**Autonomous floor scrubber-sweeper robot with its workstation**

**Who needs it, and why**
- Operators of warehouses, stations and shopping centres can't staff night cleaning.
- The robot sweeps, scrubs and dries by itself, then returns to a wall-side station for power and water.

**Work and range**
- Sweeps at least 3,500 m² an hour
- Picks up litter, and leaves the floor dry, in the same pass
- 210 litres of tank volume, clean and dirty together
- 4 hours' work on one charge
- Recharges within 7 hours; drains and refills within 45 minutes, with nobody present

**Size and mass**
- Passes an opening 1,350 mm wide
- At most 1,700 mm long and 1,550 mm high
- Robot and station together at most 400 kg dry

**Site**
- Indoors, 0 to 40 °C, wet floors, detergent
- 5 % ramps and 10 mm door sills
- Station connects to 230 V, a G1/2 cold water tap and a 25 mm waste hose
- Drinking water protected to EN 1717, since waste water is nearby

**People**
- Stops for anyone in its way, and at once if touched
- An attendant can steer it by hand
- With a dead battery it can be pushed by a handle, which bears 200 N
- Litter and dirty-water residue are cleared without tools

**Volume and cost**
- 300 sets a year
- Works cost up to €15,000 a set
- Tooling up to €150,000 in all

**How we make things**
- We are a cleaning-machine maker with our own machine shop, sheet-metal and welding shop, paint line and assembly hall. Regional suppliers cover plastics moulding of all common kinds, castings, forgings, extrusions, rubber, gears, springs, wiring and circuit boards.

The designer's answer:

**What 210 litres does to the robot**

I start with mass. I allow 310 kg for the dry robot and 40 kg for the station. With both tanks full the robot is 520 kg, or 5,100 N. On a 5 % ramp, with 2 % rolling resistance, it needs 5,100 × 0.07 = 357 N before any brush drag. Pushing it dead on the level takes about 102 N for rolling alone, which a person can do.

Both tanks could share one moulding round the battery. But the ring round the battery well holds about 98 litres, and is only some 0.3 m² in plan. The other 112 litres would raise it by about 370 mm, with the battery at the bottom of a pit. So I stack them. Clean water fills the grey body itself, round a well for the battery and drivers. Dirty water, 112 litres, sits above under a hood that hinges at the tail. Lifting the hood opens the whole well. The lidar on top ends at 1,385 mm.

The frame is two 60 × 40 × 3 mm box rails under a 3 mm floor plate. If all the weight stood midway along the 690 mm wheelbase, each rail would see 5,100 × 690 / 4 / 2 = 440,000 N mm, or 48 MPa.

**One wheel that pulls and steers**

Two driven wheels with casters would steer without a kingpin. Each would need only about 22 N m on the ramp, yet each needs its own gearbox, brake, encoders and driver. One 250 mm wheel needs 357 N × 0.125 m = 45 N m, and a bought 800 W wheel drive gives 90 N m, 180 at peak. Against a €15,000 works cost, one drive wins. It sits in front and steers ±90°; two 284 mm wheels idle at the rear.

I take 40 % of the weight, 2,040 N, on the front wheel. Turning it on the spot needs about 2,040 × 0.7 × 0.022 = 31 N m. A 200 W servo with a 50:1 gearbox and a 72:18 gear pair gives 60.

Peak thrust at the floor is 180 / 0.125 = 1,440 N, 358 mm below the lower steering bearing. That bends the S355 kingpin, 35 mm outside and 24 inside, to about 157 MPa, before the notch of the sharp shoulder there: that needs a fillet and a fatigue sum. The bore is worth that stress: the drive's three power cores and two signal cables run down it and twist with the wheel, so they need no loop outside.

**Litter first, water after**

Two scrubbing discs would clean, but they can't throw litter into a bin. A 150 mm roller brush, 700 mm long, does both: it scrubs under a spray bar and throws litter up a rubber ramp. Its 600 W motor runs at 2,700 rpm and a 3:1 toothed belt gives 900 rpm, so about 6 N m. Two 350 mm side brushes feed it.

The deck hangs on parallel links. Lifting its 32 kg takes 314 × 180 / 65 = 870 N at the actuator, which is rated 2,500 N. The actuator's pin works in a slot, so at work the deck rests on its bristles and rides over sills. Each side brush, about 3 kg with its motor, hangs on a 200 N slide.

Behind the wheels, a curved squeegee 1,014 mm wide dries more than the roller wets. It swings ±12° in corners. Raising its 13 kg takes 128 × 169 / 86 = 250 N of the actuator's 900. As it rises, a roller runs up a V guide and centres it.

**Big shells at 300 a year**

An injection tool for a shell 1.4 m long would eat the tooling budget. The body, hood and dirty tank are therefore rotationally moulded in polyethylene. The nose, doors, console and dock cover are vacuum formed in ABS and trimmed on a router. Only small ABS parts are injection moulded. Most frame and deck parts are sawn or laser cut, then bent or welded, with no tools of their own.

Rotational moulding asks for round corners, draft and no thin ribs. The vacuum motor can pull 17 kPa when the squeegee's hose is blocked. On a flat, 10 mm thick wall 417 mm high that is 0.017 × 417² / (2 × 100) = 15 MPa, too much for polyethylene over years. Upright flutes leave no flat wider than 150 mm, which brings it to 2 MPa between them; the flutes themselves are to be tested at full suction. Welded rods tie the body's flanks to its well.

**The hood is heavy**

With its empty tank the hood is about 52 kg, 711 mm ahead of the hinge: 362 N m. Two gas struts of at most 430 N, on a 311 mm arm, push with 267 N m. The hood stays shut under its own weight, and about 70 N at the nose starts it. At 45° the struts give 2 × 300 × 0.365 = 219 N m against an estimated 181, and a locking tube props it. A sill could still make the hood hop, so a bought slam latch holds its nose.

Cables and the waste hose reach the hood in hanging loops near the tail; the suction and exhaust hoses stretch. The waste hose is nowhere tighter than a 99 mm bend.

**Power, water and people**

The bought battery stores 36 × 200 = 7,200 Wh, and the robot draws about 1,500 W. A 40 A charger refills it in about 5 hours. At the station, sprung contacts, a bellows cup and a lance meet the robot's nose, all carried by one steel channel. The drive's full push bends it to 1,440 × 840 / 4 / 2,600 = 116 MPa, half its yield. Mains water ends at a type AB air gap in a break tank.

A low scanner watches 0.6 m ahead of itself, which is 0.48 m past the bumper. Stopping in 0.4 m from 1 m/s means 1.25 m/s², so 650 N or 81 N m at the wheel. That leaves 0.08 s to react: the real delay has to be worked out, and the field lengthened to suit. The rubber bumper edge has 11 mm of overtravel, which suits docking speed only.

**Building and servicing it**

The frame is welded and coated, then gets the water pump and strainer, doors, side brushes, steered wheel and deck. Electrics go on the floor plate, and the body is lowered over them. Squeegee, rear wheels, hood and nose follow. The dock is built separately.

The litter bin pulls out behind the right door. The debris basket lifts out under the top lid. The roller slides out once its end plate is unscrewed.

**Check against the brief**

- Area: met in straight runs at full speed; turns, overlaps and the slowing near people and shelves are to be tested. The drive wheel's 76 rpm gives 0.995 m/s. With 5 mm of press the tilted side brushes touch about 1,130 mm, so 4,050 m²/h. At docking speed it is a tenth of that, so at most 15 % of the time may be spent so slowly. Only the middle 700 mm is scrubbed wet; that is my price for a single roller.
- Litter and drying in one pass: provided; dryness to be tested.
- Tanks: met, 98 + 112 = 210 litres. The full switches act some 14 litres earlier in all.
- Running time: 7,200 / 1,500 = 4.8 h at the draw I allow; to be tested.
- Recharge: about 5 h at full current; the slower end of the charge is to be tested.
- Water change: 112 / 7 + 98 / 11 = 25 min at the pumps' ratings; to be tested on site.
- Width: met, 1,200 mm over the side brushes.
- Length: met, 1,504 mm, and about 1,570 with the squeegee swung.
- Height: met, 1,385 mm.
- Mass: 350 kg by estimate; to be weighed.
- Ramp: torque is met, 45 of 90 N m before brush drag. Grip is to be tested: at a friction of 0.3 the front wheel holds only 610 N with both tanks full, and 396 N, against 280 needed, while the dirty one is empty. If brush drag takes up the difference, the deck must be lifted on ramps.
- Sills: missed from a standstill on wet floors, where the two rear wheels need 3,060 × 52 / 132 = 1,210 N, twice that grip. The control must take sills with a run-up, which is to be tested. The lowest rigid edges clear the floor by 25 mm when new; the deck can follow its roller's wear some 19 mm down, so the roller must be changed before 15 mm of wear. The latch load, which I estimate at up to 380 N, is to be tested.
- Temperature and detergent: to be tested.
- Connections: met, with 230 V, G1/2 and a 25 mm waste tail. EN 1717: met by the air gap if the weir carries the tap's full flow, which is to be tested; the spout ends 20 mm above the weir's top edge, the least allowed.
- Stopping for people: missed at the flanks and the tail, whose sonars, cameras and radar don't reach the safety relay. Ahead it is to be tested, above all on wet floors, where braking can need more than the front wheel's grip. Stopping at once when touched: only at the bumper and at docking speed; missed at full speed, where the scanner must stop it first. The low scanner can't see the flanks, which lead in tight turns, or the tail, which leads when the robot backs out of its station: both need scanners of their own, and the safety edge must run on round them. Every scanner needs an outer field that slows the robot to docking speed before anyone is within its reach; the fields' length and width have to be worked out from the grip on a wet ramp, and they will cost area near people and shelves.
- Hand steering: provided by a handwheel that steers by wire.
- Handle: 200 N on one foot of the 16 mm rod, 42 mm up, gives 21 MPa in the rod; the hood's 5 mm polyethylene wall under that foot sees 3 × 8,400 / (π × 8 × 5²) = 40 MPa, about twice its yield: missed. A backing plate must join the feet inside, and is to be tested.
- Pushing it dead: missed in turns, and up ramps, where it takes 357 N, or 213 with empty tanks, against the handle's 200; the frame needs a tow eye. Without power the handwheel doesn't steer, and the front wheel stands right under its kingpin, so pushing doesn't swing it round. The brake has a hand release. The force is to be tested: the deck, squeegee and side brushes may be left down. The steering needs a hand crank, and the deck, squeegee and side brushes a hand lift; how they are reached has to be worked out.
- Clearing without tools: met for bin and basket.
- Cost and tooling: not costed; both need quotes before release. The single wheel drive, the moulded shells and the untooled sheet metal serve them.

Two weak spots remain. The dirty tank must be drained before the hood is opened, and that rests on the user. The hood's latch must get a lock that opens only when the tank's lower level switch reads empty; how to free it with a dead battery has to be worked out. The body's flanks will also creep outward over the years; how far has to be worked out, and ties added if they would stand visibly proud of the doors below them.

The model that follows doesn't have these changes yet. All of them hold up its release, save the hand lifts, which may prove needless once the pushing force is measured.

design.py (build123d, millimetres) builds the pieces and their assembly, and ends with product, the parts list, where each made piece names the folder of its shop programs. Part 1 of 7:

FILE: design.py
"""Autonomous scrubber-sweeper at its workstation. x forward from the rear axle, y to the left, z up from the floor."""

import math
from contextlib import contextmanager
from functools import cache

from build123d import *


# ---------------------------------------------------------------- sizes
# Hood: a dome whose sections are superellipses
HOOD_Z, HOOD_H, HOOD_WALL = 694, 527, 5
HOOD_REAR, HOOD_FRONT, HOOD_HALF, CROWN_X = -404, 1029, 476, 120
REAR_CURVE, FRONT_CURVE, SIDE_CURVE = (0.15, 6.5, -0.09), (0.07, 2.9, 0.32), (0.07, 7, -0.11)  # lean, fullness, shoulder
PLAN_REAR, PLAN_FRONT, PLAN_CROWN = 4.6, 4.2, 2.2  # how square the plan is
HOOD_OPENING = [(-290, -400, 240), (945, -400, 250), (945, 400, 250), (-290, 400, 240)]
LID_OPENING = [(282, -290, 40), (725, -290, 270), (725, 290, 270), (282, 290, 40)]  # the basket and the float come out through it
CONSOLE_OPENING = [(-235, -120, 30), (-100, -215, 60), (190, -215, 60), (190, 215, 60), (-100, 215, 60), (-235, 120, 30)]
GROOVE_X, GROOVE_Z, GROOVE_Y, GROOVE_W, GROOVE_END = -308, 977, 298, 72, -228  # floor, level run, upright run, width, blind end
NICHE_X, NICHE_HALF, NICHE_Z = -325, 55, 798
COVER_GAP, COVER_T = 0.3, 3
COVER = COVER_GAP + COVER_T
GLUE = 0.15
TIGHT, PUSHED = 0.01, 0.03  # interference on the radius: of a bearing seat, and of a fitting that is pushed in

# Covers on the hood
LID_X, LID_FRONT, LID_HALF, LID_GRIP_X = 256, 778, 338, 550
LID_SWING = 110  # past upright, where it hangs in its two cords
CONSOLE_OUTLINE = [(-420, -254, 0), (-150, -262, 400), (252, -300, 15), (252, 300, 15), (-150, 262, 400), (-420, 254, 0)]
CONSOLE_LOW = 1034
PLATFORM = [(-272, -150, 50), (-170, -160, 60), (-30, -222, 110), (232, -222, 200), (232, 232, 200), (-120, 232, 120), (-272, 150, 50)]  # where it meets the cover
PLATFORM_H, PLATFORM_FLANK = 17, 34
SCREEN_AT, SCREEN_TILT, SCREEN_SIZE = (-148, 5, 1202), 17.5, (205, 250, 5)
TURRET_X, TURRET_TOP, LIDAR_D, LIDAR_TOP = 118, 1322, 103, 1385
WHEEL_AT, WHEEL_TILT, WHEEL_LEAN, HANDWHEEL_D, CRANK_R, CRANK_ANGLE = (-148, -226), 16, 8, 180, 76, -68
STOP_AT, TOGGLE_AT, BUTTONS_AT = (56, 168), (-8, -178), [(-15, 182), (-68, 180)]
HANDLE_FEET, HANDLE_D, HANDLE_H, HANDLE_BEND = [(-232, 281), (-62, 290)], 16, 42, 24
SADDLE_TILT = 30  # the saddles are drawn off their tool this far above the level
SADDLE_REAR = [(192, 697), (129, 772), (60, 842), (-7, 903), (-84, 960), (-154, 1012), (-205, 1048), (-230, 1070)]  # (x, z) on the hood
SADDLE_TOP = [(-230, 1094), (-200, 1114), (-148, 1133), (-70, 1150), (24, 1158), (72, 1154)]
SADDLE_FRONT = [(112, 1123), (178, 1060), (256, 979), (341, 868), (398, 772), (435, 697)]
SADDLE_SCREWS = [(207, 714), (10, 910), (-210, 1084), (55, 1144), (226, 990), (405, 714)]
SIDE_SONAR = (290, 724)
POD_AT, POD_LEAN, POD_DIP = (42, -467, 1036), 20, 8
FILL_Z, NOSE_EYE_Z, NOSE_CAMERA_Z = 830, 1008, 935

# Body: the clean-water tank. Rows: z, half width, nose; x of the crease and of the edges of three swept bands; height of the first band, depth of the second
SKIN_ROWS = [  # the second band is shallow enough to leave a two-part mould
    (120, 480, 1036, 603, 466, 435, 335, 295, 225, 192, 7.5, 3.6),
    (220, 480, 1040, 600, 449, 413, 310, 265, 200, 165, 9.5, 2.6),
    (315, 480, 1042, 593, 422, 377, 273, 227, 150, 105, 10, 2),
    (400, 479.5, 1042, 583, 388, 335, 228, 178, 65, 12, 8, 1.6),
    (490, 478.5, 1041, 569, 339, 283, 158, 108, -45, -95, 6.5, 1.1),
    (590, 477.5, 1038, 547, 275, 214, 52, -5, -115, -155, 5, 0.5),
    (690, 476, 1031, 519, 193, 128, -85, -125, -155, -185, 3, 0.1),
]
SKIN_MID, SKIN_FRONT_PLAN, CREASE, HAUNCH_X, TAIL_HALF = 385, 4.0, 3, -235, 205
TAIL, SEAM, BODY_LOW, SILL, BODY_TOP, BODY_WALL, PANEL_T = -398, 785, 180, 318, 684, 6, 4
BAY_X, BAY_HALF, BAY_TOP = -316, 262, 600
EDGE_R, CORNER_R = 12, 15  # on the hood and the body, so that the powder fills them
WELL_X, WELL_HALF, WELL_STEP, UNDER_X, UNDER_HALF, WELL_DRAFT = -150, 362, (290, 432), -180, 411, 2
INSERT_D, INSERT_L, INSERT_THREAD, INSERT_SEAT = 20, 24, 18, 25  # the closed bosses by which both tanks are fastened, and their 90 degree seats
TIE_D, TIE_L, TIE_Z, TIES_X = 25, 125, 490, (-20, 80, 220, 370, 510, 650)  # rods that tie the flanks to the well's walls
FULL_Z, OVERFLOW_AT, OVERFLOW_Z, OVERFLOW_D = 656, (-250, 200), 670, 25
ARCH_R, DOOR_X, DOOR_LOW, NOSE_LOW = 168, 96, 128, 220
SERVICE_X, SERVICE_Z = 328, 402
GRIP_X, GRIP_W, GRIP_Z, GRIP_Y, GRIP_R = 690, 105, 644, -428, 20
HOSE_X, FILLER_X, GAUGE_X, GAUGE_Z = -205, -364, -352, (223, 561)
SUMP_CAP = (-334, -297)
PORT_Z, PORT_W, PORT_H, PORT_X = 524, 250, 100, 978
BAR_Z, BAR_W, BAR_H, BAR_T = (310, 352), 98, 24, 12
LIGHT_Z, LIGHT_H, LIGHT_END = 632, 28, 892
CORNER_SONAR, NOSE_SONAR, PANEL_SCREW_Z = (826, 549), (202, 556), 453
DOOR_PIVOT, DOOR_SWING, CATCH_X, OUTRIGGER_Z, KNUCKLE_Z, DOOR_LUG_T = (757, 448), 85.3, 200, 290, 240, 12
DOOR_ARM_T, DOOR_PIN_HOLE = 10, 16
DOOR_GRIP = OUTRIGGER_Z + DOOR_ARM_T - KNUCKLE_Z
SKIRT_X, SKIRT_Y, SKIRT_TOP = (156, 468), 464, 165

# Frame
RAIL_Y, RAIL_W, RAIL_H, RAIL_Z, RAIL_X = 300, 40, 60, 348, (-130, 920)
RAIL_OUT, RAIL_TOP = RAIL_Y + RAIL_W / 2, RAIL_Z + RAIL_H
CROSS_X = (-110, 60, 560, 900)
FLOOR_T = 3
FLOOR_Z = RAIL_TOP + FLOOR_T
BULKHEAD_X, POST_HALF, TANK_POST_D = 520, 120, 34
TANK_POSTS = [(x, s * y) for x, y in ((370, 305), (700, 282)) for s in (-1, 1)]
BODY_BOLTS = [(280, -388), (250, 388), (-60, -388), (700, -388), (-60, 388)]  # the first two fix the body, and the others lie in slots
BUMPER_D, BUMPER_Z, BUMPER_Y, BUMPER_END, BUMPER_R, BUMPER_TURN = 34, 143, 480, 755, 200, 80
BUMPER_STRAIGHT, CHIN_X, CHIN_H = 68, 792, 25
BUMPER_TUBE, TUBE_INSET, EDGE_PROUD, EDGE_WALL = 20, 8, 2.5, 2  # the steel inside the rubber hoop, and the hoop's own wall
CHIN_Z = BUMPER_Z + BUMPER_D / 2
CHIN_POSTS = [(860, -385), (965, -170), (965, 170), (860, 385)]
SCANNER_X = 955

# Wheels and steering
WHEEL_R, WHEEL_Y, WHEEL_W, RIM_R = 142, 422, 76, 111
AXLE_D, AXLE_HALF = 42, 350
STEER_X, DRIVE_R, STEER_Z, FORK_TOP, FORK_Y = 690, 125, 340, 310, -57
STEER_PLATE_T = 10
KINGPIN_BORE, FORK_CABLE_D, FORK_CABLE_Z, GUARD_T = 24, 28, 268, 3  # the way of the drive's cables
BRAKE_END, BRAKE_RELEASE = 118, 45  # how far the brake stands out from the fork, and the throw of its hand release
SEAL, TAPER_W, TAPER_Z = (45, 62, 7), 18, (9, 59)  # shaft seals, and the two bearings above the housing's foot
MODULE, GEAR_TEETH, PINION_TEETH, GEAR_W, BACKLASH = 2.5, 72, 18, 20, 0.15
SERVO_X = STEER_X + MODULE * (GEAR_TEETH + PINION_TEETH) / 2

# Side brushes
BRUSH_X, BRUSH_Y, BRUSH_D, BRUSH_TILT, BRUSH_LIFT = 650, 425, 350, 4, 50
BRUSH_PRESS, DECK_PRESS, SQUEEGEE_PRESS = 8, 7, 10  # what each actuator can run on past the floor, for bristles and blades to bend and wear
SHELF_Z, STAGE_Z, STAGE_T = 84, (110 - BRUSH_PRESS, 330), 30  # above the brush's rim, along its axis

# Roller deck
ROLLER, ROLLER_D, ROLLER_MOTOR = (375, 75), 150, (336, 225.5)
DECK_X, DECK_LOW, DECK_TOP, DECK_HALF, END_T, DECK_LIFT = (161, 463), 28, 171, 352, 5, 70
PULLEY_D, BELT_Y, BELT_W = (76.4, 25.5), 370, 15  # HTD 5M, 48 and 16 teeth
BIN_X, BIN_Z, BIN_LIP = (168, 276), (31, 150), 54
RAMP_AT, RAMP_SCREWS, FLAP_Z = (290, 45), range(-320, 321, 160), 52
BELT_SLACK, BELT_TAKE_UP = 8, 3  # how far the motor slides toward the roller, and away from it
SPRAY_BAR = (442, 148)
LINK_ROOT, LINK_RISE, LINK_RUN, LINK_Y, LUG_T = (100, 252), 45, 180, 120, 6
LINK_TIP = (LINK_ROOT[0] + LINK_RUN, LINK_ROOT[1] - DECK_LIFT / 2)
LIFT_TUBE, LEVER_TIP, DECK_RAM_ROOT = (142, 244), (150, 325), (515, 376)
LINK_W, LIFT_TUBE_D = 30, 30
DECK_FLOAT = 14  # the slot in the lever: the deck rests on its bristles by its own weight, and rides up 36 mm over a sill
BUSH_D, LINK_GAP, LINK_SHIM, DECK_PIN = 12, 2, 1.5, 16.5  # polymer bushes in the links; two shims on each pin go to either side of the link, as the welded plates stand
PIVOT_HOLE, PIN_PLAY = 10, 0.05

# Squeegee
ARC_X, BLADE_R, BLADE_T, BLADE_H, BEAM_Z, BEAM_T = 385, 765, 4, 58, 60, 4
BEAM_ANGLE, BLADE_ANGLE, WALL_T, WALL_LOW, CHANNEL = 37, 41.5, 4, 25, 20
CHANNEL_R = BLADE_R - BLADE_T - WALL_T - CHANNEL / 2
BEAM_TOP = BEAM_Z + BEAM_T
STRAP_SCREWS, CLAMP_ANGLE, STRAP_Z = (-34, -17, 0, 17, 34), -35.5, 41
LATCH_SCREWS, HOOK_ANGLE, STRAP_END = (34.5, 35.7), 32, 33  # at the left end
BLADE_PEGS, PLUG_ANGLE = (-24, -8, 8, 24), 36.5
CASTER_AT, CASTER_R, CASTER_PIVOT, CASTER_STUD_X, TIP_ROLLER = (-390, 340), 41, (-316, 80), -337, (-231, 465)
CARRIER_STUD_Y, CASTER_FOOT_Y = 100, (374, 400)
SWING_X, SWING, ARM_HALF, ARM_T = 60, 12, 42, 4  # the stops come a degree before the beam would meet a tyre
TOW_ROOT, TOW_TIP, TOW_Z, SQUEEGEE_LIFT = -110, -279, (104, 142), 60
TOW_RAM_ROOT, TOW_RAM_X = (-88, 322), -215
SPRING_AT = (-72, 124)
GUIDE_X, GUIDE_T, GUIDE_HALF, GUIDE_Z = -254, 5, 145, (193, 254, 276)  # mouth, roof and top
GUIDE_MOUTH, GUIDE_SLOPE, GUIDE_PLAY = 85, 28, 3  # half the V's width, its flanks from the level, and the roller's play in its throat
CENTRING_AT, CENTRING_D, CENTRING_L = (-244, 178), 32, 38  # the roller on the upper link
ARM_COVER_X, COVER_ARM_Z = -352, (160, 190)  # the cover swings with the squeegee, and so ends short of the bay's panel

# Inside the hood
TRAY_T = 3
TRAY_Z = HOOD_Z - TRAY_T
HOOD_PIVOT, HINGE_Y, HINGE_SCREW_Z, HOOD_SWING = (-412, 689), 190, 658, 45
TRAY_SCREWS = [(x, y) for x in (0, 300, 600) for y in (-428, 428)] + [(972, -110), (972, 110), (-345, -105), (-345, 105)]
TANK_X, TANK_HALF, TANK_TOP, TANK_WALL, HATCH_X, HATCH_D = (140, 765), 305, 1111, 10, 470, 250
RIB_H, RIB_W, FLUTES_X, FLUTE_Y, FLOOR_RIBS_X, ROOF_RIB = 28, 60, (348, 557), 102, (300, 452, 605), (240, 250)
INLET_Z, INLET_OUT, DIRTY_LEVELS, WASTE_D, WASTE_BORE = 1066, 28, (735, 1020), 25, 19  # the switches tell empty and full; the ball shuts at 1040, below the inlet
TANK_BOLTS = [(x, y) for x in (222, 690) for y in (-200, 200)]
VACUUM_AT, VACUUM_H, EXHAUST_X = (-10, -130), 222, -168
FLOAT_AT, FLOAT_OUTLET = (336, -143), (-50, 52)  # beside the hatch, under the top lid; its tail leads off over the roof's frame
HAND_HOLE_D, HAND_HOLES = 125, [(-170, s * 275) for s in (-1, 1)]
WASTE_Y, WASTE_LOOP, WASTE_BEND, ELBOW_L = -266, (-135, 446, 644), 99, 50  # the hose's lane; the rear, the lower and the upper leg of its loop
TRAY_UNITS = {"Rinse valve": (850, 150, 70, 55, 80)}
STRUT_Y, STRUT_FOOT_X, STRUT_HEAD_X, STRUT_LUG, STRUT_ROD_D = 321, -100, 300, 64, 10
BOLT_X, BOLT_Z, BOLT_W, BOLT_H, BOLT_THROW, BOLT_PLAY = 997, 654, 8, 12, 12, 0.5  # the hood latch's bolt: its underside, section and travel, and its play over the strike
SLAM_HALF, SLAM_WALL, SLAM_FLANGE, SLAM_SET, SLAM_LEVER_Y = 40, 4, 3, 3, (20, 24)  # the latch's case, how far it is set up or down, and its finger lever
STRIKE_Y, STRIKE_HALF, STRIKE_T, STRIKE_FOOT, STRIKE_ROOM = -46, 14, 4, 3, 5  # the strike, and its room ahead of the bolt and behind it
STRIKE_SCREWS = [(BOLT_X, STRIKE_Y + dy) for dy in (-16, 16)]

# Units on the floor plate: middle x, y, length, width, height
BATTERY = (185, 0, 560, 380, 245)
UNITS = {
    "Actuator driver": (490, -250, 60, 70, 40),
    "Traction driver": (690, -195, 170, 120, 50),
    "Brush driver": (660, -330, 140, 52, 40),
    "Drain valve": (245, WASTE_Y, 116, 44, 110),
    "Main fuse": (-25, 255, 100, 45, 35),
    "Branch fuses": (570, 0, 56, 150, 35),
    "Charging relay": (900, 190, 60, 50, 60),
    "Converter": (880, -255, 160, 70, 45),
    "Contactor": (180, 255, 70, 60, 75),
    "Contactor-2": (290, 255, 70, 60, 75),
    "Precharge module": (381, 250, 40, 45, 40),
    "Safety relay": (478, 250, 80, 45, 90),
    "Steering driver": (560, 340, 120, 48, 40),
    "Computer": (715, 190, 200, 130, 60),
}
UNDER_UNITS = {"Water pump": (190, 226, 170, 66, 85), "Water valve": (365, 232, 50, 45, 70)}  # they hang under the plate, away from the electrics; y runs to the right
STRAINER_AT, COCK_X, INLET_AT = (318, -355, 312), 272, (125, 295)  # the strainer and its cock behind the right door, and the charging inlet behind the left
BOARD_SIZE, BOARD_HOLES = (110, 70), [(x, y) for x in (-50, 50) for y in (-30, 30)]
BOARD_Z, PLUG_X, PLUG_PITCH, PLUG_Y, LINK_PLUG = 590, -38, 9.5, 27, 7.3
BOX_H, BOX_STUDS = 30, [(x, y) for x in (-70, 70) for y in (-25, 25)]

# Workstation
DOCK_X, DOCK_Y, DOCK_LOW, DOCK_KNEE, DOCK_R, DOCK_EDGE, DOCK_DRAFT = (1108, 1337), (-425, 135), 22, 777, 250, 42, 3
DOCK_DOOR_Z, DOCK_DOOR_Y, COLUMN_X = 437, -385, 1140
DOCK_SCREW_X, DOCK_SCREW_Z = 1318, (470, 582, 695, 808, 920)
DOCK_UNITS = {"Fill valve": (1232, 85, 50, 45, 75), "Drain pump": (1262, 0, 110, 80, 110), "Fill pump": (1258, -105, 110, 70, 90), "Charger": (1240, -260, 120, 190, 330)}
WALL_UNITS = {"Dock fuses": (330, 725, 90, 45, 35), "Charging relay-2": (200, 725, 60, 50, 60)}  # on the back: to the right, and up
CISTERN, WEIR, SPOUT_Z, SUPPLY_Z = (100, 144, (520, 835)), (90, (720, 765)), 785, 808  # the break tank's depth, width and heights, its weir, and its inlet
DOCK_FEET_Y, DOCK_FEET_X, DOCK_LOCK_AT = (-372, 82), (1165, 1300), (1180, 250)
WALL_X, BRACKET_Z, BRACKET_Y, WALL_PAD_Z = 1450, 632, (-402, 112), 70
DOCK_PIVOT, DOCK_HINGES_Z, DOCK_SWING, JAMB_X, JAMB, LOCK_GRIP = (1341.5, -408), (60, 340), 110, 1155, 20, 22.2
TAGS_Y, TAG_AT = (-290, -100), (1146, 946)
GUN_X, GUN_CLIPS_Z = 1232, (605, 668)
CHARGE_Z = sum(BAR_Z) / 2
SOCKET_D = 25  # the thread of the manual charging sockets
LANCE_D, LANCE_L, THROAT = 16, 48, (28, 70)  # the lance, and how deep the throat that seals on it begins and ends

UP, DOWN, AHEAD, BACK, LEFT, RIGHT = (0, 0, 1), (0, 0, -1), (1, 0, 0), (-1, 0, 0), (0, 1, 0), (0, -1, 0)
SIDES = (-1, 1)  # right, left
ON, UNDER = (Align.CENTER, Align.CENTER, Align.MIN), (Align.CENTER, Align.CENTER, Align.MAX)
CUT, KEEP = Mode.SUBTRACT, Mode.INTERSECT


# ---------------------------------------------------------------- helpers
def sin(a):
    return math.sin(math.radians(a))


def cos(a):
    return math.cos(math.radians(a))


def at(point, z=UP, x=None):
    """A place with its z axis along z."""
    z = Vector(z).normalized()
    x = Vector(x or (AHEAD if abs(z.X) < 0.8 else LEFT))
    return Location(Plane(point, x - z * x.dot(z), z))


def ring_of(r, count, start=0.0, centre=(0, 0)):
    return [(centre[0] + r * cos(start + 360 * k / count), centre[1] + r * sin(start + 360 * k / count)) for k in range(count)]


def outline(corners):
    """A face through corners (u, v) or (u, v, radius)."""
    points = [Vector(c[0], c[1]) for c in corners]
    runs = []
    for k, (corner, p) in enumerate(zip(corners, points)):
        r = corner[2] if len(corner) > 2 else 0
        a, b = (points[k - 1] - p).normalized(), (points[(k + 1) % len(points)] - p).normalized()
        half = a.get_angle(b) / 2
        lead = r * cos(half) / sin(half)
        runs.append((p + a * lead, p + (a + b).normalized() * (r / sin(half) - r), p + b * lead) if r else (p, p, p))
    edges = []
    for (a, m, b), following in zip(runs, runs[1:] + runs[:1]):
        if (a - b).length > 1e-6:
            edges.append(Edge.make_three_point_arc(a, m, b))
        if (b - following[0]).length > 1e-6:
            edges.append(Edge.make_line(b, following[0]))
    face = Face(Wire(edges))
    return face if face.normal_at().Z > 0 else -face


def folded(line, t, r):
    """The section of a sheet t thick, bent along the middle line with the inside radius r."""
    points = [Vector(p) for p in line]
    ways = [(b - a).normalized() for a, b in zip(points, points[1:])]
    faces = []
    for side in SIDES:
        corners = []
        for k, p in enumerate(points):
            a, b = ways[max(k - 1, 0)], ways[min(k, len(ways) - 1)]
            q = p + Vector(-a.Y - b.Y, a.X + b.X) * (side * t / 2 / (1 + a.dot(b)))
            turn = a.cross(b).Z * side
            corners.append((q.X, q.Y, 0 if abs(turn) < 1e-9 else r if turn > 0 else r + t))
        faces.append(corners)
    return outline(faces[0] + faces[1][::-1])


def band(r0, r1, half_angle):
    """A curved strip between two radii of the squeegee's arc."""
    a, m, b = [[Vector(ARC_X - r * cos(t), r * sin(t)) for r in (r0, r1)] for t in (-half_angle, 0, half_angle)]
    return Face(Wire([Edge.make_three_point_arc(a[0], m[0], b[0]), Edge.make_line(*b), Edge.make_three_point_arc(b[1], m[1], a[1]), Edge.make_line(a[1], a[0])]))


def holes(d, points):
    """Round holes in the sketch at hand."""
    with Locations(*[tuple(p) for p in points]):
        Circle(d / 2, mode=CUT)


def bores(d, depth, places, above=0.0):
    """Round holes in the part at hand, down the z axis of each place."""
    with Locations(*[p * Pos(0, 0, above) for p in places]):
        Cylinder(d / 2, depth + above, align=UNDER, mode=CUT)


def tapped(d, depth, places):
    """Blind tapped holes, with the tap drill's run-on and point."""
    pitch = PITCH[d]
    core, end = (d - pitch) / 2, depth + 2.5 * pitch
    tool = Solid.revolve(Plane.XZ * outline([(0, 0), (d / 2, 0), (d / 2, -depth), (core, -depth), (core, -end), (0, -end - 0.6 * core)]), 360, Axis.Z)
    add([p * tool for p in places], mode=CUT)


def rod(d, length, place, mode=Mode.ADD):
    """A cylinder standing on the place."""
    with Locations(place):
        Cylinder(d / 2, length, align=ON, mode=mode)


def block(xs, ys, zs, r=0.0, grow=0.0):
    """A box between limits, with all edges rounded; grow moves every face outward."""
    box = Solid.make_box(*(b - a + 2 * grow for a, b in (xs, ys, zs)), Plane((xs[0] - grow, ys[0] - grow, zs[0] - grow)))
    return box.fillet(r + grow, box.edges()) if r else box


def prism(face, plane, length):
    return Solid.extrude(plane * face, plane.z_dir * length)


def tapered(face, plane, length, angle):
    """A prism that narrows by the draft angle."""
    return Solid.extrude_taper(plane * face, plane.z_dir * length, angle)


def grown(face, by):
    return Face(face.outer_wire().offset_2d(by)) if by else face


def blunted(solid, r, which=lambda edge: True):
    """Rounds the sharp edges of a solid, or those of them that are named."""
    normals = {}
    for face in solid.faces():
        for edge in face.edges():
            normals.setdefault(edge, []).append(face.normal_at(edge @ 0.5))
    return solid.solids()[0].fillet(r, [edge for edge, n in normals.items() if n[0].get_angle(n[-1]) > 15 and which(edge)])


def rounded(half_x, half_y, r, x=0, y=0):
    return outline([(x + a * half_x, y + b * half_y, r) for a, b in ((-1, -1), (1, -1), (1, 1), (-1, 1))])


def lofted(plane, *rows):
    """A ruled loft through rows (height above the plane, face)."""
    return Solid.make_loft([plane.offset(h) * face.outer_wire() for h, face in rows], True)


def revolved(profile):
    return Solid.revolve(Plane.XZ * outline(profile), 360, Axis.Z)


def turned(profile):
    """Revolves a half section (radius, z) about z, in the part at hand."""
    revolve(Plane.XZ * outline(profile), Axis.Z)


def spot(solid, origin, way, lift=0.0, x=None):
    """Where a line from outside meets the solid, with z along the surface's normal."""
    point, normal = min(solid.find_intersection_points(Axis(origin, way)), key=lambda hit: (hit[0] - Vector(origin)).length)
    return at(point + normal * lift, normal, x)


def other_side(place):
    """The same place on the robot's other side."""
    p = Plane(place)
    return at(*[(v.X, -v.Y, v.Z) for v in (p.origin, p.z_dir, p.x_dir)])


def both(places):
    return [*places, *[other_side(p) for p in places]]


def sunk(places, depth):
    return [p * Pos(0, 0, -depth) for p in places]


def flipped(places, depth):
    """The far ends of holes that are depth long, looking out on the far side."""
    return [p * Pos(0, 0, -depth) * Rot(180, 0, 0) for p in places]


def plan_of(places):
    return [(p.position.X, p.position.Y) for p in places]


def on_arc(r, angle, z, outward=True):
    way = Vector(-cos(angle), sin(angle), 0)
    return at(Vector(ARC_X, 0, z) + way * r, way if outward else -way, UP)


def in_channel(y):
    return ARC_X - math.sqrt(CHANNEL_R**2 - y * y), y


def teeth(count):
    """An involute spur gear's outline, 20 degrees, with a tooth on +x."""
    pitch_r = MODULE * count / 2
    base, root, tip = pitch_r * cos(20), pitch_r - 1.25 * MODULE, pitch_r + MODULE
    involute = lambda r: math.degrees(math.tan(a := math.acos(min(base / r, 1))) - a)
    half = lambda r: 90 / count - math.degrees(BACKLASH / 2 / pitch_r) + involute(pitch_r) - involute(r)
    polar = lambda r, a: Vector(r * cos(a), r * sin(a))
    start, step, edges = max(base, root), 360 / count, []
    radii = [start + (tip - start) * f for f in (0, 0.15, 0.4, 0.7, 1)]
    for a in (k * step for k in range(count)):
        for s in SIDES:
            edges.append(Edge.make_spline([polar(r, a + s * half(r)) for r in radii]))
            if base > root:
                edges.append(Edge.make_line(polar(root, a + s * half(base)), polar(base, a + s * half(base))))
        edges.append(Edge.make_three_point_arc(polar(tip, a - half(tip)), polar(tip, a), polar(tip, a + half(tip))))
        edges.append(Edge.make_three_point_arc(polar(root, a + half(start)), polar(root, a + step / 2), polar(root, a + step - half(start))))
    return Face(Wire(edges))


# ---------------------------------------------------------------- standard parts
PITCH = {3: 0.5, 4: 0.7, 5: 0.8, 6: 1, 8: 1.25, 10: 1.5}
HEADS = {  # across, high
    "ISO4762": {4: (7, 4), 5: (8.5, 5), 6: (10, 6), 8: (13, 8), 10: (16, 10)},
    "ISO7380": {3: (5.7, 1.65), 4: (7.6, 2.2), 5: (9.5, 2.75), 6: (10.5, 3.3), 8: (14, 4.4)},
    "ISO4017": {6: (10, 4), 8: (13, 5.3), 10: (16, 6.4)},
    "TAPPING": {3.5: (6.6, 2.9)},
}
NUTS = {3: (5.5, 2.4), 4: (7, 3.2), 8: (13, 6.8)}  # across flats, high
CLINCH = {4: (5.4, 7.9, 2), 5: (6.4, 8.7, 2), 6: (8.7, 11, 4)}  # hole, across, high
E_CLIPS = {8: (16, 1), 12: (23, 1.3)}  # across, thick


def hexagon(flats, z0, height, mode=Mode.ADD):
    add(prism(outline(ring_of(flats / 2 / cos(30), 6)), Plane.XY.offset(z0), height), mode=mode)


def make_standard(code):
    """A standard fastener, from its code."""
    kind, size = code.split()
    d, length = [*map(float, size.lstrip("M").split("x")), 0][:2]
    with BuildPart() as p:
        if kind in HEADS:
            across, high = HEADS[kind][d]
            tip = (0.1 * d, 0.8 * d) if kind == "TAPPING" else (d / 2 - 0.6, 0.6)
            turned([(0, 0), (d / 2, 0), (d / 2, tip[1] - length), (tip[0], -length), (0, -length)])
            if kind == "ISO4017":
                hexagon(across, 0, high)
            else:
                top = across / 2 - 0.4 if kind == "ISO4762" else across / 4
                turned([(0, 0), (across / 2, 0), (across / 2, high - 0.4 if kind == "ISO4762" else high / 3), (top, high), (0, high)])
                hexagon(d * (0.75 if kind == "ISO4762" else 0.55), high / 2, high, CUT)
        elif kind == "ISO4026":
            Cylinder(d / 2, length, align=UNDER)
            hexagon(d / 2, -d / 2, d, CUT)
        elif kind == "ISO4032":
            hexagon(NUTS[d][0], 0, NUTS[d][1])
            Cylinder(d / 2, NUTS[d][1], align=ON, mode=CUT)
        elif kind == "ISO7040":
            hexagon(10, 0, 5.2)
            Cylinder(4.6, 7, align=ON)
            Cylinder(d / 2, 7, align=ON, mode=CUT)
        elif kind == "DIN315":
            turned([(0, 0), (6, 0), (5, 7.8), (0, 7.8)])
            wing = outline([(4, 1), (15, 9, 3), (14, 15.6, 3), (9, 15.6, 2), (4, 7)])
            add([Rot(0, 0, a) * prism(wing, Plane.XZ.offset(-1.2), 2.4) for a in (0, 180)])
            Cylinder(d / 2, 16, align=ON, mode=CUT)
        elif kind == "DIN6799":
            across, thick = E_CLIPS[d]
            mouth = [(0, 7 * d / 16), (5 * d / 16, 7 * d / 16), (across / 2 + 1, 11 * d / 16)]
            turned([(d / 2, 0), (across / 2, 0), (across / 2, thick), (d / 2, thick)])
            add(prism(outline([(x, -y) for x, y in mouth] + mouth[::-1]), Plane.XY, thick), mode=CUT)
        elif kind == "STANDOFF":
            turned([(d / 2, 0), (STANDOFF_D[d] / 2, 0), (STANDOFF_D[d] / 2, length), (d / 2, length)])
        elif kind == "CLINCH":
            hole, across, high = CLINCH[d]
            turned([(d / 2, -0.9), (hole / 2, -0.9), (hole / 2, 0), (across / 2, 0), (across / 2, high), (d / 2, high)])
        elif kind == "INSERT":
            turned([(d / 2, 0), (d / 2 + 0.5, 0), (d / 2 + 0.5, -length), (d / 2, -length)])
        elif kind == "FOOT":
            turned([(0, 0), (d / 2, 0), (0.42 * d, -length), (0, -length)])
        else:
            Cylinder(d / 2, length, align=ON)
    return p.part


STANDOFF_D = {3: 4.2, 4: 7.1}


def make_grommet(hole, wall):
    """An open rubber grommet in a sheet that lies under z = 0."""
    r = hole / 2
    with BuildPart() as p:
        turned([(r - 2, 2), (r + 2.5, 2, 1), (r + 2.5, 0), (r, 0), (r, -wall), (r + 1.5, -wall), (r, -wall - 2), (r - 2, -wall - 2)])
    return p.part


def make_ring(bore, outside, width, outer):
    """The inner ring of a bearing with its rolling row, or the outer ring with its raceway."""
    race, ball = (bore + 0.4 * (outside - bore)) / 2, 0.12 * (outside - bore)
    r0, r1 = (race + 0.28, outside / 2) if outer else (bore / 2, race)
    with BuildPart() as p:
        turned([(r0, 0), (r1, 0), (r1, width), (r0, width)])
        chamfer([e for e in p.edges().filter_by(GeomType.CIRCLE) if abs(e.radius - (r1 if outer else r0)) < 0.01], 0.5)
        with Locations((0, 0, width / 2)):
            Torus(race + 0.14, ball + 0.12 * outer, mode=CUT if outer else Mode.ADD)
    return p.part


# ---------------------------------------------------------------- the hood and its covers
def hood_section(u):
    """Points round the hood at the share u of its height."""
    rear, front, side = [(1 - lean * u + shoulder * u**6) * (1 - u**full) ** (1 / 3) for lean, full, shoulder in (REAR_CURVE, FRONT_CURVE, SIDE_CURVE)]
    x0, x1 = CROWN_X + (HOOD_REAR - CROWN_X) * rear, CROWN_X + (HOOD_FRONT - CROWN_X) * front
    mid, points = x0 + 0.55 * (x1 - x0), []
    for a in range(180, 540, 10):
        plan = PLAN_FRONT if cos(a) > 0 else PLAN_REAR
        n = plan + (PLAN_CROWN - plan) * u * u
        r = (abs(cos(a)) ** n + abs(sin(a)) ** n) ** (-1 / n)
        points.append(Vector(mid + (x1 - mid if cos(a) > 0 else mid - x0) * r * cos(a), HOOD_HALF * side * r * sin(a), HOOD_Z + HOOD_H * u))
    return points


@cache
def dome(off=0.0):
    """The hood's outer form, or the same surface moved out by off."""
    shares = [1 - s**3 for s in (1, 0.94, 0.87, 0.79, 0.7, 0.6, 0.5, 0.4, 0.3, 0.21, 0.12, 0.04)]
    rings = [hood_section(u) for u in shares]
    if off:
        for k, u in enumerate(shares):
            ring, above = hood_section(u), hood_section(u + (1 - u) / 1000)
            normals = [(ring[(i + 1) % len(ring)] - ring[i - 1]).cross(above[i] - p).normalized() for i, p in enumerate(ring)]
            rings[k] = [p + n * off for p, n in zip(ring, normals)]
        rings[0] = [Vector(p.X, p.Y, HOOD_Z) for p in rings[0]]
        rings[-1] = [p + Vector(0, 0, off) for p in hood_section(shares[-1])]
    return Solid.make_loft([Wire([Edge.make_spline(r, periodic=True, parameters=list(range(len(r) + 1)))]) for r in rings])


@cache
def on_top(x, y, lift=0.0):
    return spot(dome(), (x, y, 1500), DOWN, lift)


@cache
def on_flank(x, z, lift=0.0):
    return spot(dome(), (x, -700, z), LEFT, lift)


@cache
def on_end(way, y, z, lift=0.0):
    """On the hood's front (1) or rear (-1)."""
    return spot(dome(), (way * 1300, y, z), (-way, 0, 0), lift, LEFT)


@cache
def on_platform(x, y):
    return spot(platform(COVER), (x, y, 1500), DOWN, 0.05)


def saddle_screws():
    return [on_flank(x, z, COVER + 0.1) for x, z in SADDLE_SCREWS]


def console_screws():
    rim = [on_top(x, y, COVER + 0.1) for x, y in ((232, -270), (-60, -258))] + [on_end(-1, -236, 1048, COVER + 0.1)]
    return [*both(rim), on_end(-1, 0, 1054, COVER + 0.1)]


def camera_cover_screws():
    return both([on_end(1, -60, 885, COVER + 0.1)]) + [on_end(1, 0, 776, COVER + 0.1)]


def handle_feet():
    return [on_top(x, y) for x, y in HANDLE_FEET]


def handwheel_seat():
    """The top of the boss that carries the handwheel's encoder."""
    return Pos(on_top(*WHEEL_AT, COVER).position) * Rot(WHEEL_LEAN, -WHEEL_TILT, 0) * Pos(0, 0, 12)


HOSE_CLIPS = [at((GROOVE_X, y, GROOVE_Z), BACK, LEFT) for y in (-190, 170)] + [at((GROOVE_X, GROOVE_Y, 840), BACK, UP)]
HOSE_OUTLET = at((GROOVE_X, GROOVE_Y, 745), BACK)
HOSE_STUB = 103  # the drain hose's elbow reaches in to above the tray's left hand hole


def hood_form(wall=0.0):
    """The hood as it leaves the mould; with a wall, the room inside."""
    h, y, z = GROOVE_W / 2, GROOVE_Y, GROOVE_Z
    run = outline([(GROOVE_END - wall, z - h - wall, 12 + wall), (y - h - wall, z - h - wall, 70 - wall), (y - h - wall, 600), (y + h + wall, 600), (y + h + wall, z + h + wall, 70 + GROOVE_W + wall), (GROOVE_END - wall, z + h + wall, 12 + wall)])
    groove = prism(run, Plane.YZ.offset(GROOVE_X + wall), -200)
    groove = groove.fillet(8 + wall, groove.faces().sort_by(Axis.X)[-1].edges().filter_by(lambda e: e.center().Z > 601))
    niche = block((-500, NICHE_X), (-NICHE_HALF, NICHE_HALF), (600, NICHE_Z), 12, wall)
    floor = [block((-600, 1200), (-600, 600), (600, HOOD_Z + wall))] if wall else []
    return blunted(dome(-wall).cut(groove, niche, *floor), EDGE_R - 1 - wall)


def stay_anchors():
    """Under the hood, beside the lid's opening."""
    return both([on_top(440, -312, -HOOD_WALL - 0.05) * Rot(180, 0, 0)])


def stay_eyes():
    """Under the lid."""
    return both([on_top(500, -250, COVER_GAP - GLUE - 0.1) * Rot(180, 0, 0)])


def hood_inserts():
    """The heat-set inserts in the hood's wall, by thread."""
    return {
        3: [at(on_top(*xy).position) for xy in plan_of(LID_HINGE_SCREWS[0])],
        4: [*sunk(both(saddle_screws()) + console_screws() + camera_cover_screws(), COVER + 0.1), *HOSE_CLIPS, *sunk(stay_anchors(), 0.05)],
        5: [at((x, y, HOOD_Z), DOWN) for x, y in TRAY_SCREWS + STRIKE_SCREWS],
    }


def make_hood():
    with BuildPart() as p:
        add(hood_form())
        add(hood_form(HOOD_WALL), mode=CUT)
        add([prism(outline(HOOD_OPENING), Plane.XY.offset(HOOD_Z - 1), 12), *[prism(outline(o), Plane.XY.offset(1100), 200) for o in (LID_OPENING, CONSOLE_OPENING)]], mode=CUT)
        drilled = [
            *[(d + 1, places) for d, places in hood_inserts().items()],
            (6.6, handle_feet()),
            (10, sunk(LID_HINGE_SCREWS[1], 5)),
            (24, [*both([on_flank(*SIDE_SONAR), on_flank(POD_AT[0] - 15, POD_AT[2])]), on_end(1, 0, NOSE_CAMERA_Z), on_end(-1, 0, 1082)]),
            (38, [HOSE_OUTLET]),
        ]
        add([place * Solid.make_cylinder(d / 2, 15, Plane.XY.offset(-11)) for d, places in drilled for place in places], mode=CUT)
        add([handwheel_seat() * Solid.make_cylinder(12, 45, Plane.XY.offset(-45)), *[on_end(1, 0, z) * Solid.make_cylinder(d / 2, 16, Plane.XY.offset(-12)) for d, z in ((50, FILL_Z), (50, NOSE_EYE_Z))]], mode=CUT)
    return p.part


def cover(region):
    """The part of the covers' layer that lies in a region."""
    add(region)
    add(dome(COVER), mode=KEEP)
    add(dome(COVER_GAP), mode=CUT)


LID_HINGE_Z = HOOD_Z + HOOD_H + COVER + 0.1
LID_PIVOT = (LID_X - 2, LID_HINGE_Z + 3.5)
LID_HINGE_SCREWS = [[at((LID_PIVOT[0] + s * 13, y, LID_HINGE_Z + 2)) for y in (-30, 30)] for s in SIDES]


def make_top_lid():
    with BuildPart() as p:
        cover(prism(outline([(LID_X, -LID_HALF, 18), (LID_FRONT, -LID_HALF + 12, 300), (LID_FRONT, LID_HALF - 12, 300), (LID_X, LID_HALF, 18)]), Plane.XY.offset(1100), 200))
        with BuildSketch(Plane.XY.offset(1100)):
            with Locations((LID_GRIP_X, 0)):
                RectangleRounded(66, 100, 9)
        extrude(amount=200, mode=CUT)
        bores(3.4, 10, LID_HINGE_SCREWS[1])
    return p.part


def lid_grip_form(wall=0.0):
    floor = on_top(LID_GRIP_X, 0).position.Z - 34 + wall
    cup = lofted(Plane.XY.offset(floor), (0, rounded(34.5 - wall, 51.5 - wall, 12 - wall, LID_GRIP_X)), (60, rounded(37.5 - wall, 54.5 - wall, 12 - wall, LID_GRIP_X)))
    return cup.fillet(9 - wall, cup.edges().group_by(Axis.Z)[0])


def make_lid_grip():
    """A finger cup, bonded under the lid's window."""
    under_lid = dome(COVER_GAP - GLUE)
    with BuildPart() as p:
        add(prism(rounded(46, 63, 16, LID_GRIP_X), Plane.XY.offset(1150), 100).cut(Pos(0, 0, -2.5) * under_lid))
        add(lid_grip_form())
        add(under_lid, mode=KEEP)
        add(lid_grip_form(2.5), mode=CUT)
    return p.part


def make_stay_eye():
    """A cord from it to the hood stops the open lid, so that no push on the lid levers at its hinge."""
    with BuildPart() as p:
        Cylinder(14, 2.5, align=ON)
        add(block((-2, 2), (-6, 6), (2, 12)))
        rod(5, 4, at((-2, 0, 7), AHEAD), CUT)
    return p.part


def make_lid_leaf(side):
    """One leaf of the lid's hinge: the fixed one (-1) has the pin."""
    x, z = LID_PIVOT
    with BuildPart() as p:
        add(block(sorted((x + side * 4, x + side * 20)), (-45, 45), (LID_HINGE_Z, LID_HINGE_Z + 2)))
        for y0, y1 in ((-45, -20.2), (20.2, 45)) if side < 0 else ((-20, 20),):
            rod(7, y1 - y0, at((x, y0, z), LEFT))
            add(block(sorted((x, x + side * 5)), (y0, y1), (LID_HINGE_Z, LID_HINGE_Z + 2)))
        if side < 0:
            add([Pos(x, 0, z) * Rot(0, 90 - LID_SWING, 0) * block((-3, 1.5), sorted((s * 33, s * 45)), (2, 14)) for s in SIDES])  # its stop
        rod(3 if side < 0 else 3.1, 90, at((x, -45, z), LEFT), Mode.ADD if side < 0 else CUT)
        bores(3.8, 3, LID_HINGE_SCREWS[side > 0])
    return p.part


SCREEN = Pos(*SCREEN_AT) * Rot(0, -SCREEN_TILT, 0)
TURRET_Z = HOOD_Z + HOOD_H + COVER + PLATFORM_H
TURRET_WALL = 3


def turret_screws():
    return [at(on_platform(x, y).position + Vector(0, 0, TURRET_WALL + GLUE)) for x, y in ring_of(92, 4, 0, (TURRET_X, 0))[1:]]

@cache
def platform(off):
    """The console's raised deck, with a flat for the screen."""
    sink = COVER - off
    rim = outline(PLATFORM).outer_wire()
    runs = [(rim @ (k / 28), (rim % (k / 28)).cross(Vector(UP))) for k in range(28)]
    runs = [(q, n if n.dot(-q) > 0 else -n) for q, n in runs]
    foot, top = [[on_top(*tuple(q + n * PLATFORM_FLANK * f)[:2], COVER).position + Vector(0, 0, PLATFORM_H * f) for q, n in runs] for f in (0, 1)]
    normals = [(foot[k - 27] + top[k - 27] - foot[k - 1] - top[k - 1]).cross(top[k] - foot[k]).normalized() for k in range(28)]
    rings = [[a + (b - a) * f - n * math.copysign(1, n.Z) * sink for a, b, n in zip(foot, top, normals)] for f in (-0.4, 1.3)]
    rings = [[Vector(q.X, q.Y, 1040) for q in rings[0]], *rings, [Vector(q.X, q.Y, 1300) for q in rings[1]]]
    mound = Solid.make_loft([Wire([Edge.make_spline(r, periodic=True, parameters=list(range(len(r) + 1)))]) for r in rings], True)
    deck = (Pos(0, 0, PLATFORM_H) * dome(off)).cut(SCREEN * block((-400, 600), (-400, 400), (-sink, 300))).solids()[0]
    deck = deck.fillet(30 - sink, deck.faces().sort_by_distance(SCREEN_AT)[0].edges())
    return blunted(mound & deck, 13 - sink, lambda edge: edge.bounding_box().min.Z > 1150)


def console_form(off):
    return dome(off).fuse(platform(off))


def make_console():
    with BuildPart() as p:
        add(prism(outline(CONSOLE_OUTLINE), Plane.XY.offset(CONSOLE_LOW), 300))
        add(dome(COVER), mode=KEEP)
        add(platform(COVER))
        add(console_form(COVER_GAP), mode=CUT)
        drilled = [
            (4.5, console_screws()), (3.8, LID_HINGE_SCREWS[0]), (3.4, turret_screws()), (12.5, [on_platform(*TOGGLE_AT)]), (10, [on_end(-1, 0, 1082, COVER)]),
            (22.3, [on_platform(*xy) for xy in (STOP_AT, *BUTTONS_AT)]), (24, [SCREEN, at((TURRET_X - 40, 0, TURRET_Z))]),
        ]
        add([place * Solid.make_cylinder(d / 2, 14, Plane.XY.offset(-11)) for d, places in drilled for place in places], mode=CUT)
        bores(24, 35, [handwheel_seat()])
    return p.part


def make_tail_light():
    with BuildPart() as p:
        add(prism(outline([(-236, 1068, 5), (236, 1068, 5), (230, 1092, 5), (-230, 1092, 5)]), Plane.YZ.offset(-200), -250))
        add(dome(COVER + 2), mode=KEEP)
        add(dome(COVER + GLUE), mode=CUT)
    return p.part


def turret_form(wall=0.0):
    foot = TURRET_Z - 20
    return Pos(TURRET_X, 0) * revolved([(0, TURRET_TOP - wall), (73 - 0.9 * wall, TURRET_TOP - wall, 8 - wall), (86 - wall, foot), (0, foot)])


def make_turret():
    deck = platform(COVER + GLUE)
    with BuildPart() as p:
        rod(198, 40, Pos(TURRET_X, 0, TURRET_Z - 25))
        add(Pos(0, 0, TURRET_WALL) * deck, mode=KEEP)
        add(turret_form())
        add([deck, turret_form(TURRET_WALL)], mode=CUT)
        bores(3.8, 6, turret_screws(), 1)
        bores(6.6, 6, [at((TURRET_X, 0, TURRET_TOP))])
        bores(20, 6, [at((TURRET_X - 36, 0, TURRET_TOP))])
    return p.part


def make_lidar():
    with BuildPart() as p:
        Cylinder(LIDAR_D / 2, LIDAR_TOP - TURRET_TOP - 14, align=ON)
        bores(6, 10, [at((0, 0, 0), DOWN)])
    return p.part


def make_lidar_cap():
    with BuildPart() as p:
        turned([(0, 0), (LIDAR_D / 2, 0), (LIDAR_D / 2, 14, 3), (0, 14)])
    return p.part


def make_screen():
    with BuildPart() as p:
        with BuildSketch():
            RectangleRounded(*SCREEN_SIZE[:2], 10)
        extrude(amount=SCREEN_SIZE[2])
        chamfer(p.edges().group_by(Axis.Z)[-1], 1.5)
    return p.part


def make_stop_button():
    """A 22 mm mushroom button that latches, with two opening contacts."""
    with BuildPart() as p:
        turned([(0, -26), (11, -26), (11, 0), (15, 0), (15, 11), (12, 13), (12, 17), (20, 19), (20, 28, 4), (0, 30)])
    return p.part


def make_push_button():
    with BuildPart() as p:
        turned([(0, -24), (11, -24), (11, 0), (14, 0), (13, 3), (9.5, 3), (9.5, 2), (0, 2.5)])
    return p.part


def make_ring_nut(d, flats, high):
    with BuildPart() as p:
        hexagon(flats, 0, high)
        Cylinder(d / 2, high, align=ON, mode=CUT)
    return p.part


def make_toggle():
    with BuildPart() as p:
        turned([(0, -16), (6, -16), (6, 0), (7.5, 0), (7, 6), (3, 6), (3, 9), (0, 9)])
        with Locations(Pos(0, 0, 7) * Rot(0, 22, 0)):
            Cone(1.4, 2.6, 22, align=ON)
    return p.part


def handle_corners():
    a, b = handle_feet()
    return [(foot * Pos(0, 0, z)).position for foot, z in ((a, 0.1), (a, HANDLE_H), (b, HANDLE_H), (b, 0.1))]


def make_grab_handle():
    corners = handle_corners()
    with BuildPart() as p:
        with BuildLine() as path:
            FilletPolyline(*corners, radius=HANDLE_BEND)
        with BuildSketch(Plane(corners[0], z_dir=corners[1] - corners[0])):
            Circle(HANDLE_D / 2)
        sweep(path=path.line)
        tapped(6, 13, flipped(handle_feet(), -0.1))
    return p.part


def make_wheel_boss():
    with BuildPart() as p:
        add(handwheel_seat() * revolved([(0, 0), (24, 0, 2), (29, -30), (0, -30)]))
        add([dome(COVER + GLUE), platform(COVER + GLUE)], mode=CUT)
        bores(20.4, 30, [handwheel_seat()])
    return p.part


ENCODER_NECK = 36


def make_wheel_saddle():
    """Lies under the hood's wall, so that the encoder's nut clamps boss, console and hood through solid material."""
    with BuildPart() as p:
        add(handwheel_seat() * revolved([(10.2, 0), (32, 0), (32, -ENCODER_NECK, 2), (10.2, -ENCODER_NECK)]))
        add(dome(-HOOD_WALL - GLUE), mode=KEEP)
    return p.part


def make_wheel_encoder():
    with BuildPart() as p:
        turned([(0, -ENCODER_NECK - 45), (18, -ENCODER_NECK - 45), (18, -ENCODER_NECK), (10, -ENCODER_NECK), (10, 5), (6.05, 5), (6.05, -20), (0, -20)])
    return p.part


def make_wheel_encoder_shaft():
    with BuildPart() as p:
        rod(12, 43, Pos(0, 0, -19.9))
        add(block((5.5, 8), (-6, 6), (7, 30)), mode=CUT)
    return p.part


HANDWHEEL_H = 34
HANDWHEEL = [(6, 0), (17, 0), (17, 9), (66, 15), (HANDWHEEL_D / 2 - 2, 15), (HANDWHEEL_D / 2, 17), (HANDWHEEL_D / 2, HANDWHEEL_H - 2), (HANDWHEEL_D / 2 - 2, HANDWHEEL_H), (62, HANDWHEEL_H), (58, 22), (14, 18), (6, 18)]
HANDWHEEL_SET = at((17, 0, 4.5), AHEAD)


def make_handwheel():
    with BuildPart() as p:
        turned(HANDWHEEL)
        bores(8, HANDWHEEL_H, [at((CRANK_R, 0, HANDWHEEL_H))])
        bores(5, 14, [HANDWHEEL_SET])
    return p.part


def make_crank():
    with BuildPart() as p:
        turned([(0, -16), (3.2, -16), (4, -15.2), (4, -3), (3.1, -3), (3.1, 0), (13, 0), (13, 84), (11, 86), (0, 86)])
    return p.part


SADDLE = at((0, 0, 0), (0, -cos(SADDLE_TILT), sin(SADDLE_TILT)), AHEAD)  # the right saddle's own frame


def saddle_frame(side):
    return SADDLE if side < 0 else at((0, 0, 0), (0, cos(SADDLE_TILT), sin(SADDLE_TILT)), AHEAD)


@cache
def right_saddle():
    plane = Plane(SADDLE)
    rim = [plane.to_local_coords(on_flank(x, z, COVER).position) for x, z in SADDLE_REAR + SADDLE_TOP + SADDLE_FRONT]
    rim = [Vector(q.X, q.Y, 500) for q in rim]
    region = Solid.extrude(plane * Face(Wire([Edge.make_spline(rim), Edge.make_line(rim[-1], rim[0])])), plane.z_dir * 600)
    with BuildPart() as p:
        cover(region)
        drilled = [(4.5, saddle_screws()), (16.5, [on_flank(*SIDE_SONAR, COVER)]), (24, [on_flank(POD_AT[0] - 15, POD_AT[2], COVER)])]
        add([place * Solid.make_cylinder(d / 2, 12, Plane.XY.offset(-8)) for d, places in drilled for place in places], mode=CUT)
    return p.part


def make_saddle(side):
    """Lies in its own frame, with z the way it leaves the tool."""
    with BuildPart() as p:
        shell = right_saddle() if side < 0 else right_saddle().mirror(Plane.XZ)
        add(shell.transform_shape(Plane(saddle_frame(side)).forward_transform))
    return p.part


POD = at(POD_AT, (0.12, -cos(POD_DIP), -sin(POD_DIP)), (cos(POD_LEAN), 0, -sin(POD_LEAN)))
POD_ROWS = [  # depth, rear, front, low, high, rear and front corner
    (0, -22, 22, -60, 60, 10, 10), (-12, -36, 27, -66, 62, 17, 14), (-28, -66, 34, -74, 63.5, 32, 22),
    (-52, -100, 44, -80, 64.5, 50, 30), (-100, -122, 56, -84, 66, 64, 38), (-160, -130, 64, -88, 68, 69, 42),
]
POD_WALL = 3


def pod_form(wall=0.0):
    """In the pod's own frame, with z the way the camera looks."""
    w = 0.85 * wall
    return Solid.make_loft([Pos(0, 0, z - wall) * outline([(x0 + w, y0 + w, r - w), (x1 - w, y0 + w, q - w), (x1 - w, y1 - w, q - w), (x0 + w, y1 - w, r - w)]).outer_wire() for z, x0, x1, y0, y1, r, q in POD_ROWS])


def pod_seat():
    return POD.inverse() * dome(COVER + GLUE)


def make_pod(side):
    with BuildPart() as p:
        add(pod_form())
        add(pod_seat(), mode=CUT)
        add(pod_form(POD_WALL), mode=CUT)
        extrude(rounded(11, 35, 3), -POD_WALL - 1, mode=CUT)
        if side > 0:
            mirror(p.part, Plane.XZ, mode=Mode.REPLACE)
    return p.part


def make_depth_camera():
    """Its face is z = 0."""
    with BuildPart() as p:
        with BuildSketch():
            RectangleRounded(26, 74, 4)
        extrude(amount=-8)
        bores(9, 0.6, [at((0, y, 0)) for y in (-22, 0, 22)])
    return p.part


def make_sonar():
    """A twin ultrasonic head on an M16 stem."""
    with BuildPart() as p:
        with BuildSketch():
            SlotOverall(62, 36)
        extrude(amount=4)
        chamfer(p.edges().group_by(Axis.Z)[-1], 2)
        with BuildSketch(Plane.XY.offset(4)):
            with Locations((-13, 0), (13, 0)):
                Circle(11)
                Circle(8.5, mode=CUT)
        extrude(amount=1.2)
        Cylinder(8, 14, align=UNDER)
    return p.part


def nose_eye():
    return on_end(1, 0, NOSE_EYE_Z, 0.12)


def nose_camera():
    return at((987, 0, NOSE_CAMERA_Z), (cos(8), 0, -sin(8)), LEFT)


def camera_bump(wall=0.0):
    rows = ((COVER_T, 32, 22, 10), (-10, 45, 34, 24), (-42, 56, 47, 40), (-80, 62, 56, 48))
    return nose_camera() * Solid.make_loft([Pos(0, 0, z - wall) * rounded(a - 0.7 * wall, b - 0.7 * wall, r - 0.7 * wall).outer_wire() for z, a, b, r in rows])


def make_camera_cover(drilled=True):
    """The teardrop on the hood's nose: two camera windows, and the mouth for the filling probe."""
    with BuildPart() as p:
        add(tapered(outline([(-51, 1037, 19), (-100, 850, 130), (-74, 762, 67), (74, 762, 67), (100, 850, 130), (51, 1037, 19)]), Plane.YZ.offset(880), 160, 1))
        add(dome(COVER), mode=KEEP)
        add(camera_bump())
        add(dome(COVER_GAP), mode=CUT)
        add(camera_bump(COVER_T), mode=CUT)
        for eye, half_y, half_z in ((nose_camera().position, 17, 9), (nose_eye().position, 16, 6)):
            add(tapered(rounded(half_y, half_z, 3, 0, eye.Z), Plane.YZ.offset(eye.X - 9), 24, -2), mode=CUT)
        if drilled:
            bores(4.5, 6, camera_cover_screws(), 2)
            bores(50, 6, [on_end(1, 0, FILL_Z, COVER)], 2)
    return p.part


def make_nose_camera():
    with BuildPart() as p:
        with BuildSketch():
            RectangleRounded(42, 24, 6)
        extrude(amount=-8)
        bores(9, 0.6, [at((x, 0, 0)) for x in (-10, 10)])
    return p.part


def fill_mouth():
    return on_end(1, 0, FILL_Z, COVER + 0.1)


def make_fill_mouth():
    """A slit rubber flap keeps dust out. Behind it a funnel leads the lance into a throat, whose lip points inward, so that the water presses it tight.
    It is drawn as the lance holds it, open and level"""
    level, r, (start, end) = fill_mouth().inverse() * at(fill_mouth().position.project_to_plane(Plane.XY.offset(FILL_Z)), AHEAD), LANCE_D / 2, THROAT
    with BuildPart() as p:
        with BuildSketch():
            RectangleRounded(120, 84, 38)
        extrude(amount=2)
        turned([(0, -18), (24, -18), (25, -14), (26, -9.5), (25, -9.5), (25, 0), (0, 0)])
        add(level * revolved([(0, -12), (19, -12), (19, -20), (r + 4, -start - 4), (r + 4, -end - 3), (6, -end - 7), (6, -end - 25), (0, -end - 25)]))
        rod(44, 11.5, Pos(0, 0, -11), CUT)
        add(level * revolved([(0, -6), (18, -6), (r + 1, -start), (r - 0.2, -start - 6), (r + 1, -start - 6), (r + 1, -end), (4.5, -end - 4), (4.5, -end - 25), (0, -end - 25)]), mode=CUT)
        add([block((-48, 48), (-1, 1), (1.2, 3)), block((-0.3, 0.3), (-30, 30), (1.4, 3))], mode=CUT)
        rod(LANCE_D + 6, 20, level * Pos(0, 0, -10), CUT)
    return p.part


def make_drain_hose():
    x = GROOVE_X - 26
    with BuildPart() as p:
        with BuildLine() as path:
            FilletPolyline((x, GROOVE_END + 14, GROOVE_Z), (x, GROOVE_Y, GROOVE_Z), (x, GROOVE_Y, HOSE_OUTLET.position.Z + 21), radius=106)
        with BuildSketch(Plane((x, GROOVE_END + 14, GROOVE_Z), z_dir=LEFT)):
            Circle(21)
            Circle(17, mode=CUT)
        sweep(path=path.line)
        rod(47, 12, at((x, GROOVE_END + 4, GROOVE_Z), LEFT))  # its stopper
        add(block((x - 14, x + 14), (GROOVE_END + 1, GROOVE_END + 6), (GROOVE_Z - 3, GROOVE_Z + 3), 1.4))
        rod(46, 30, at((x, GROOVE_END + 52, GROOVE_Z), LEFT))
        rod(46, 50, at((x, GROOVE_Y, HOSE_OUTLET.position.Z - 26)))  # its elbow
        rod(38, HOSE_STUB + 24, HOSE_OUTLET * Pos(0, 0, -HOSE_STUB))
        rod(28, HOSE_STUB + 24, HOSE_OUTLET * Pos(0, 0, -HOSE_STUB), CUT)
        rod(32, 50, at((x, GROOVE_Y, HOSE_OUTLET.position.Z - 20)), CUT)
    return p.part


def make_clip(d, stand):
    """A spring clip for a hose or handle of diameter d along x, whose middle is stand above its foot."""
    with BuildPart() as p:
        with BuildSketch(Plane.YZ):
            with Locations((0, stand)):
                Circle(d / 2 + 1)
            Rectangle(14, stand - d / 2 + 2, align=(Align.CENTER, Align.MIN))
            with Locations((0, stand)):
                Circle(d / 2, mode=CUT)
            with Locations((0, stand + d / 5)):
                Rectangle(d + 4, d, align=(Align.CENTER, Align.MIN), mode=CUT)
        extrude(amount=9, both=True)
        bores(4.5, 3, [Pos(0, 0, 1.2)])
        rod(9, stand, Pos(0, 0, 1.2), CUT)
    return p.part
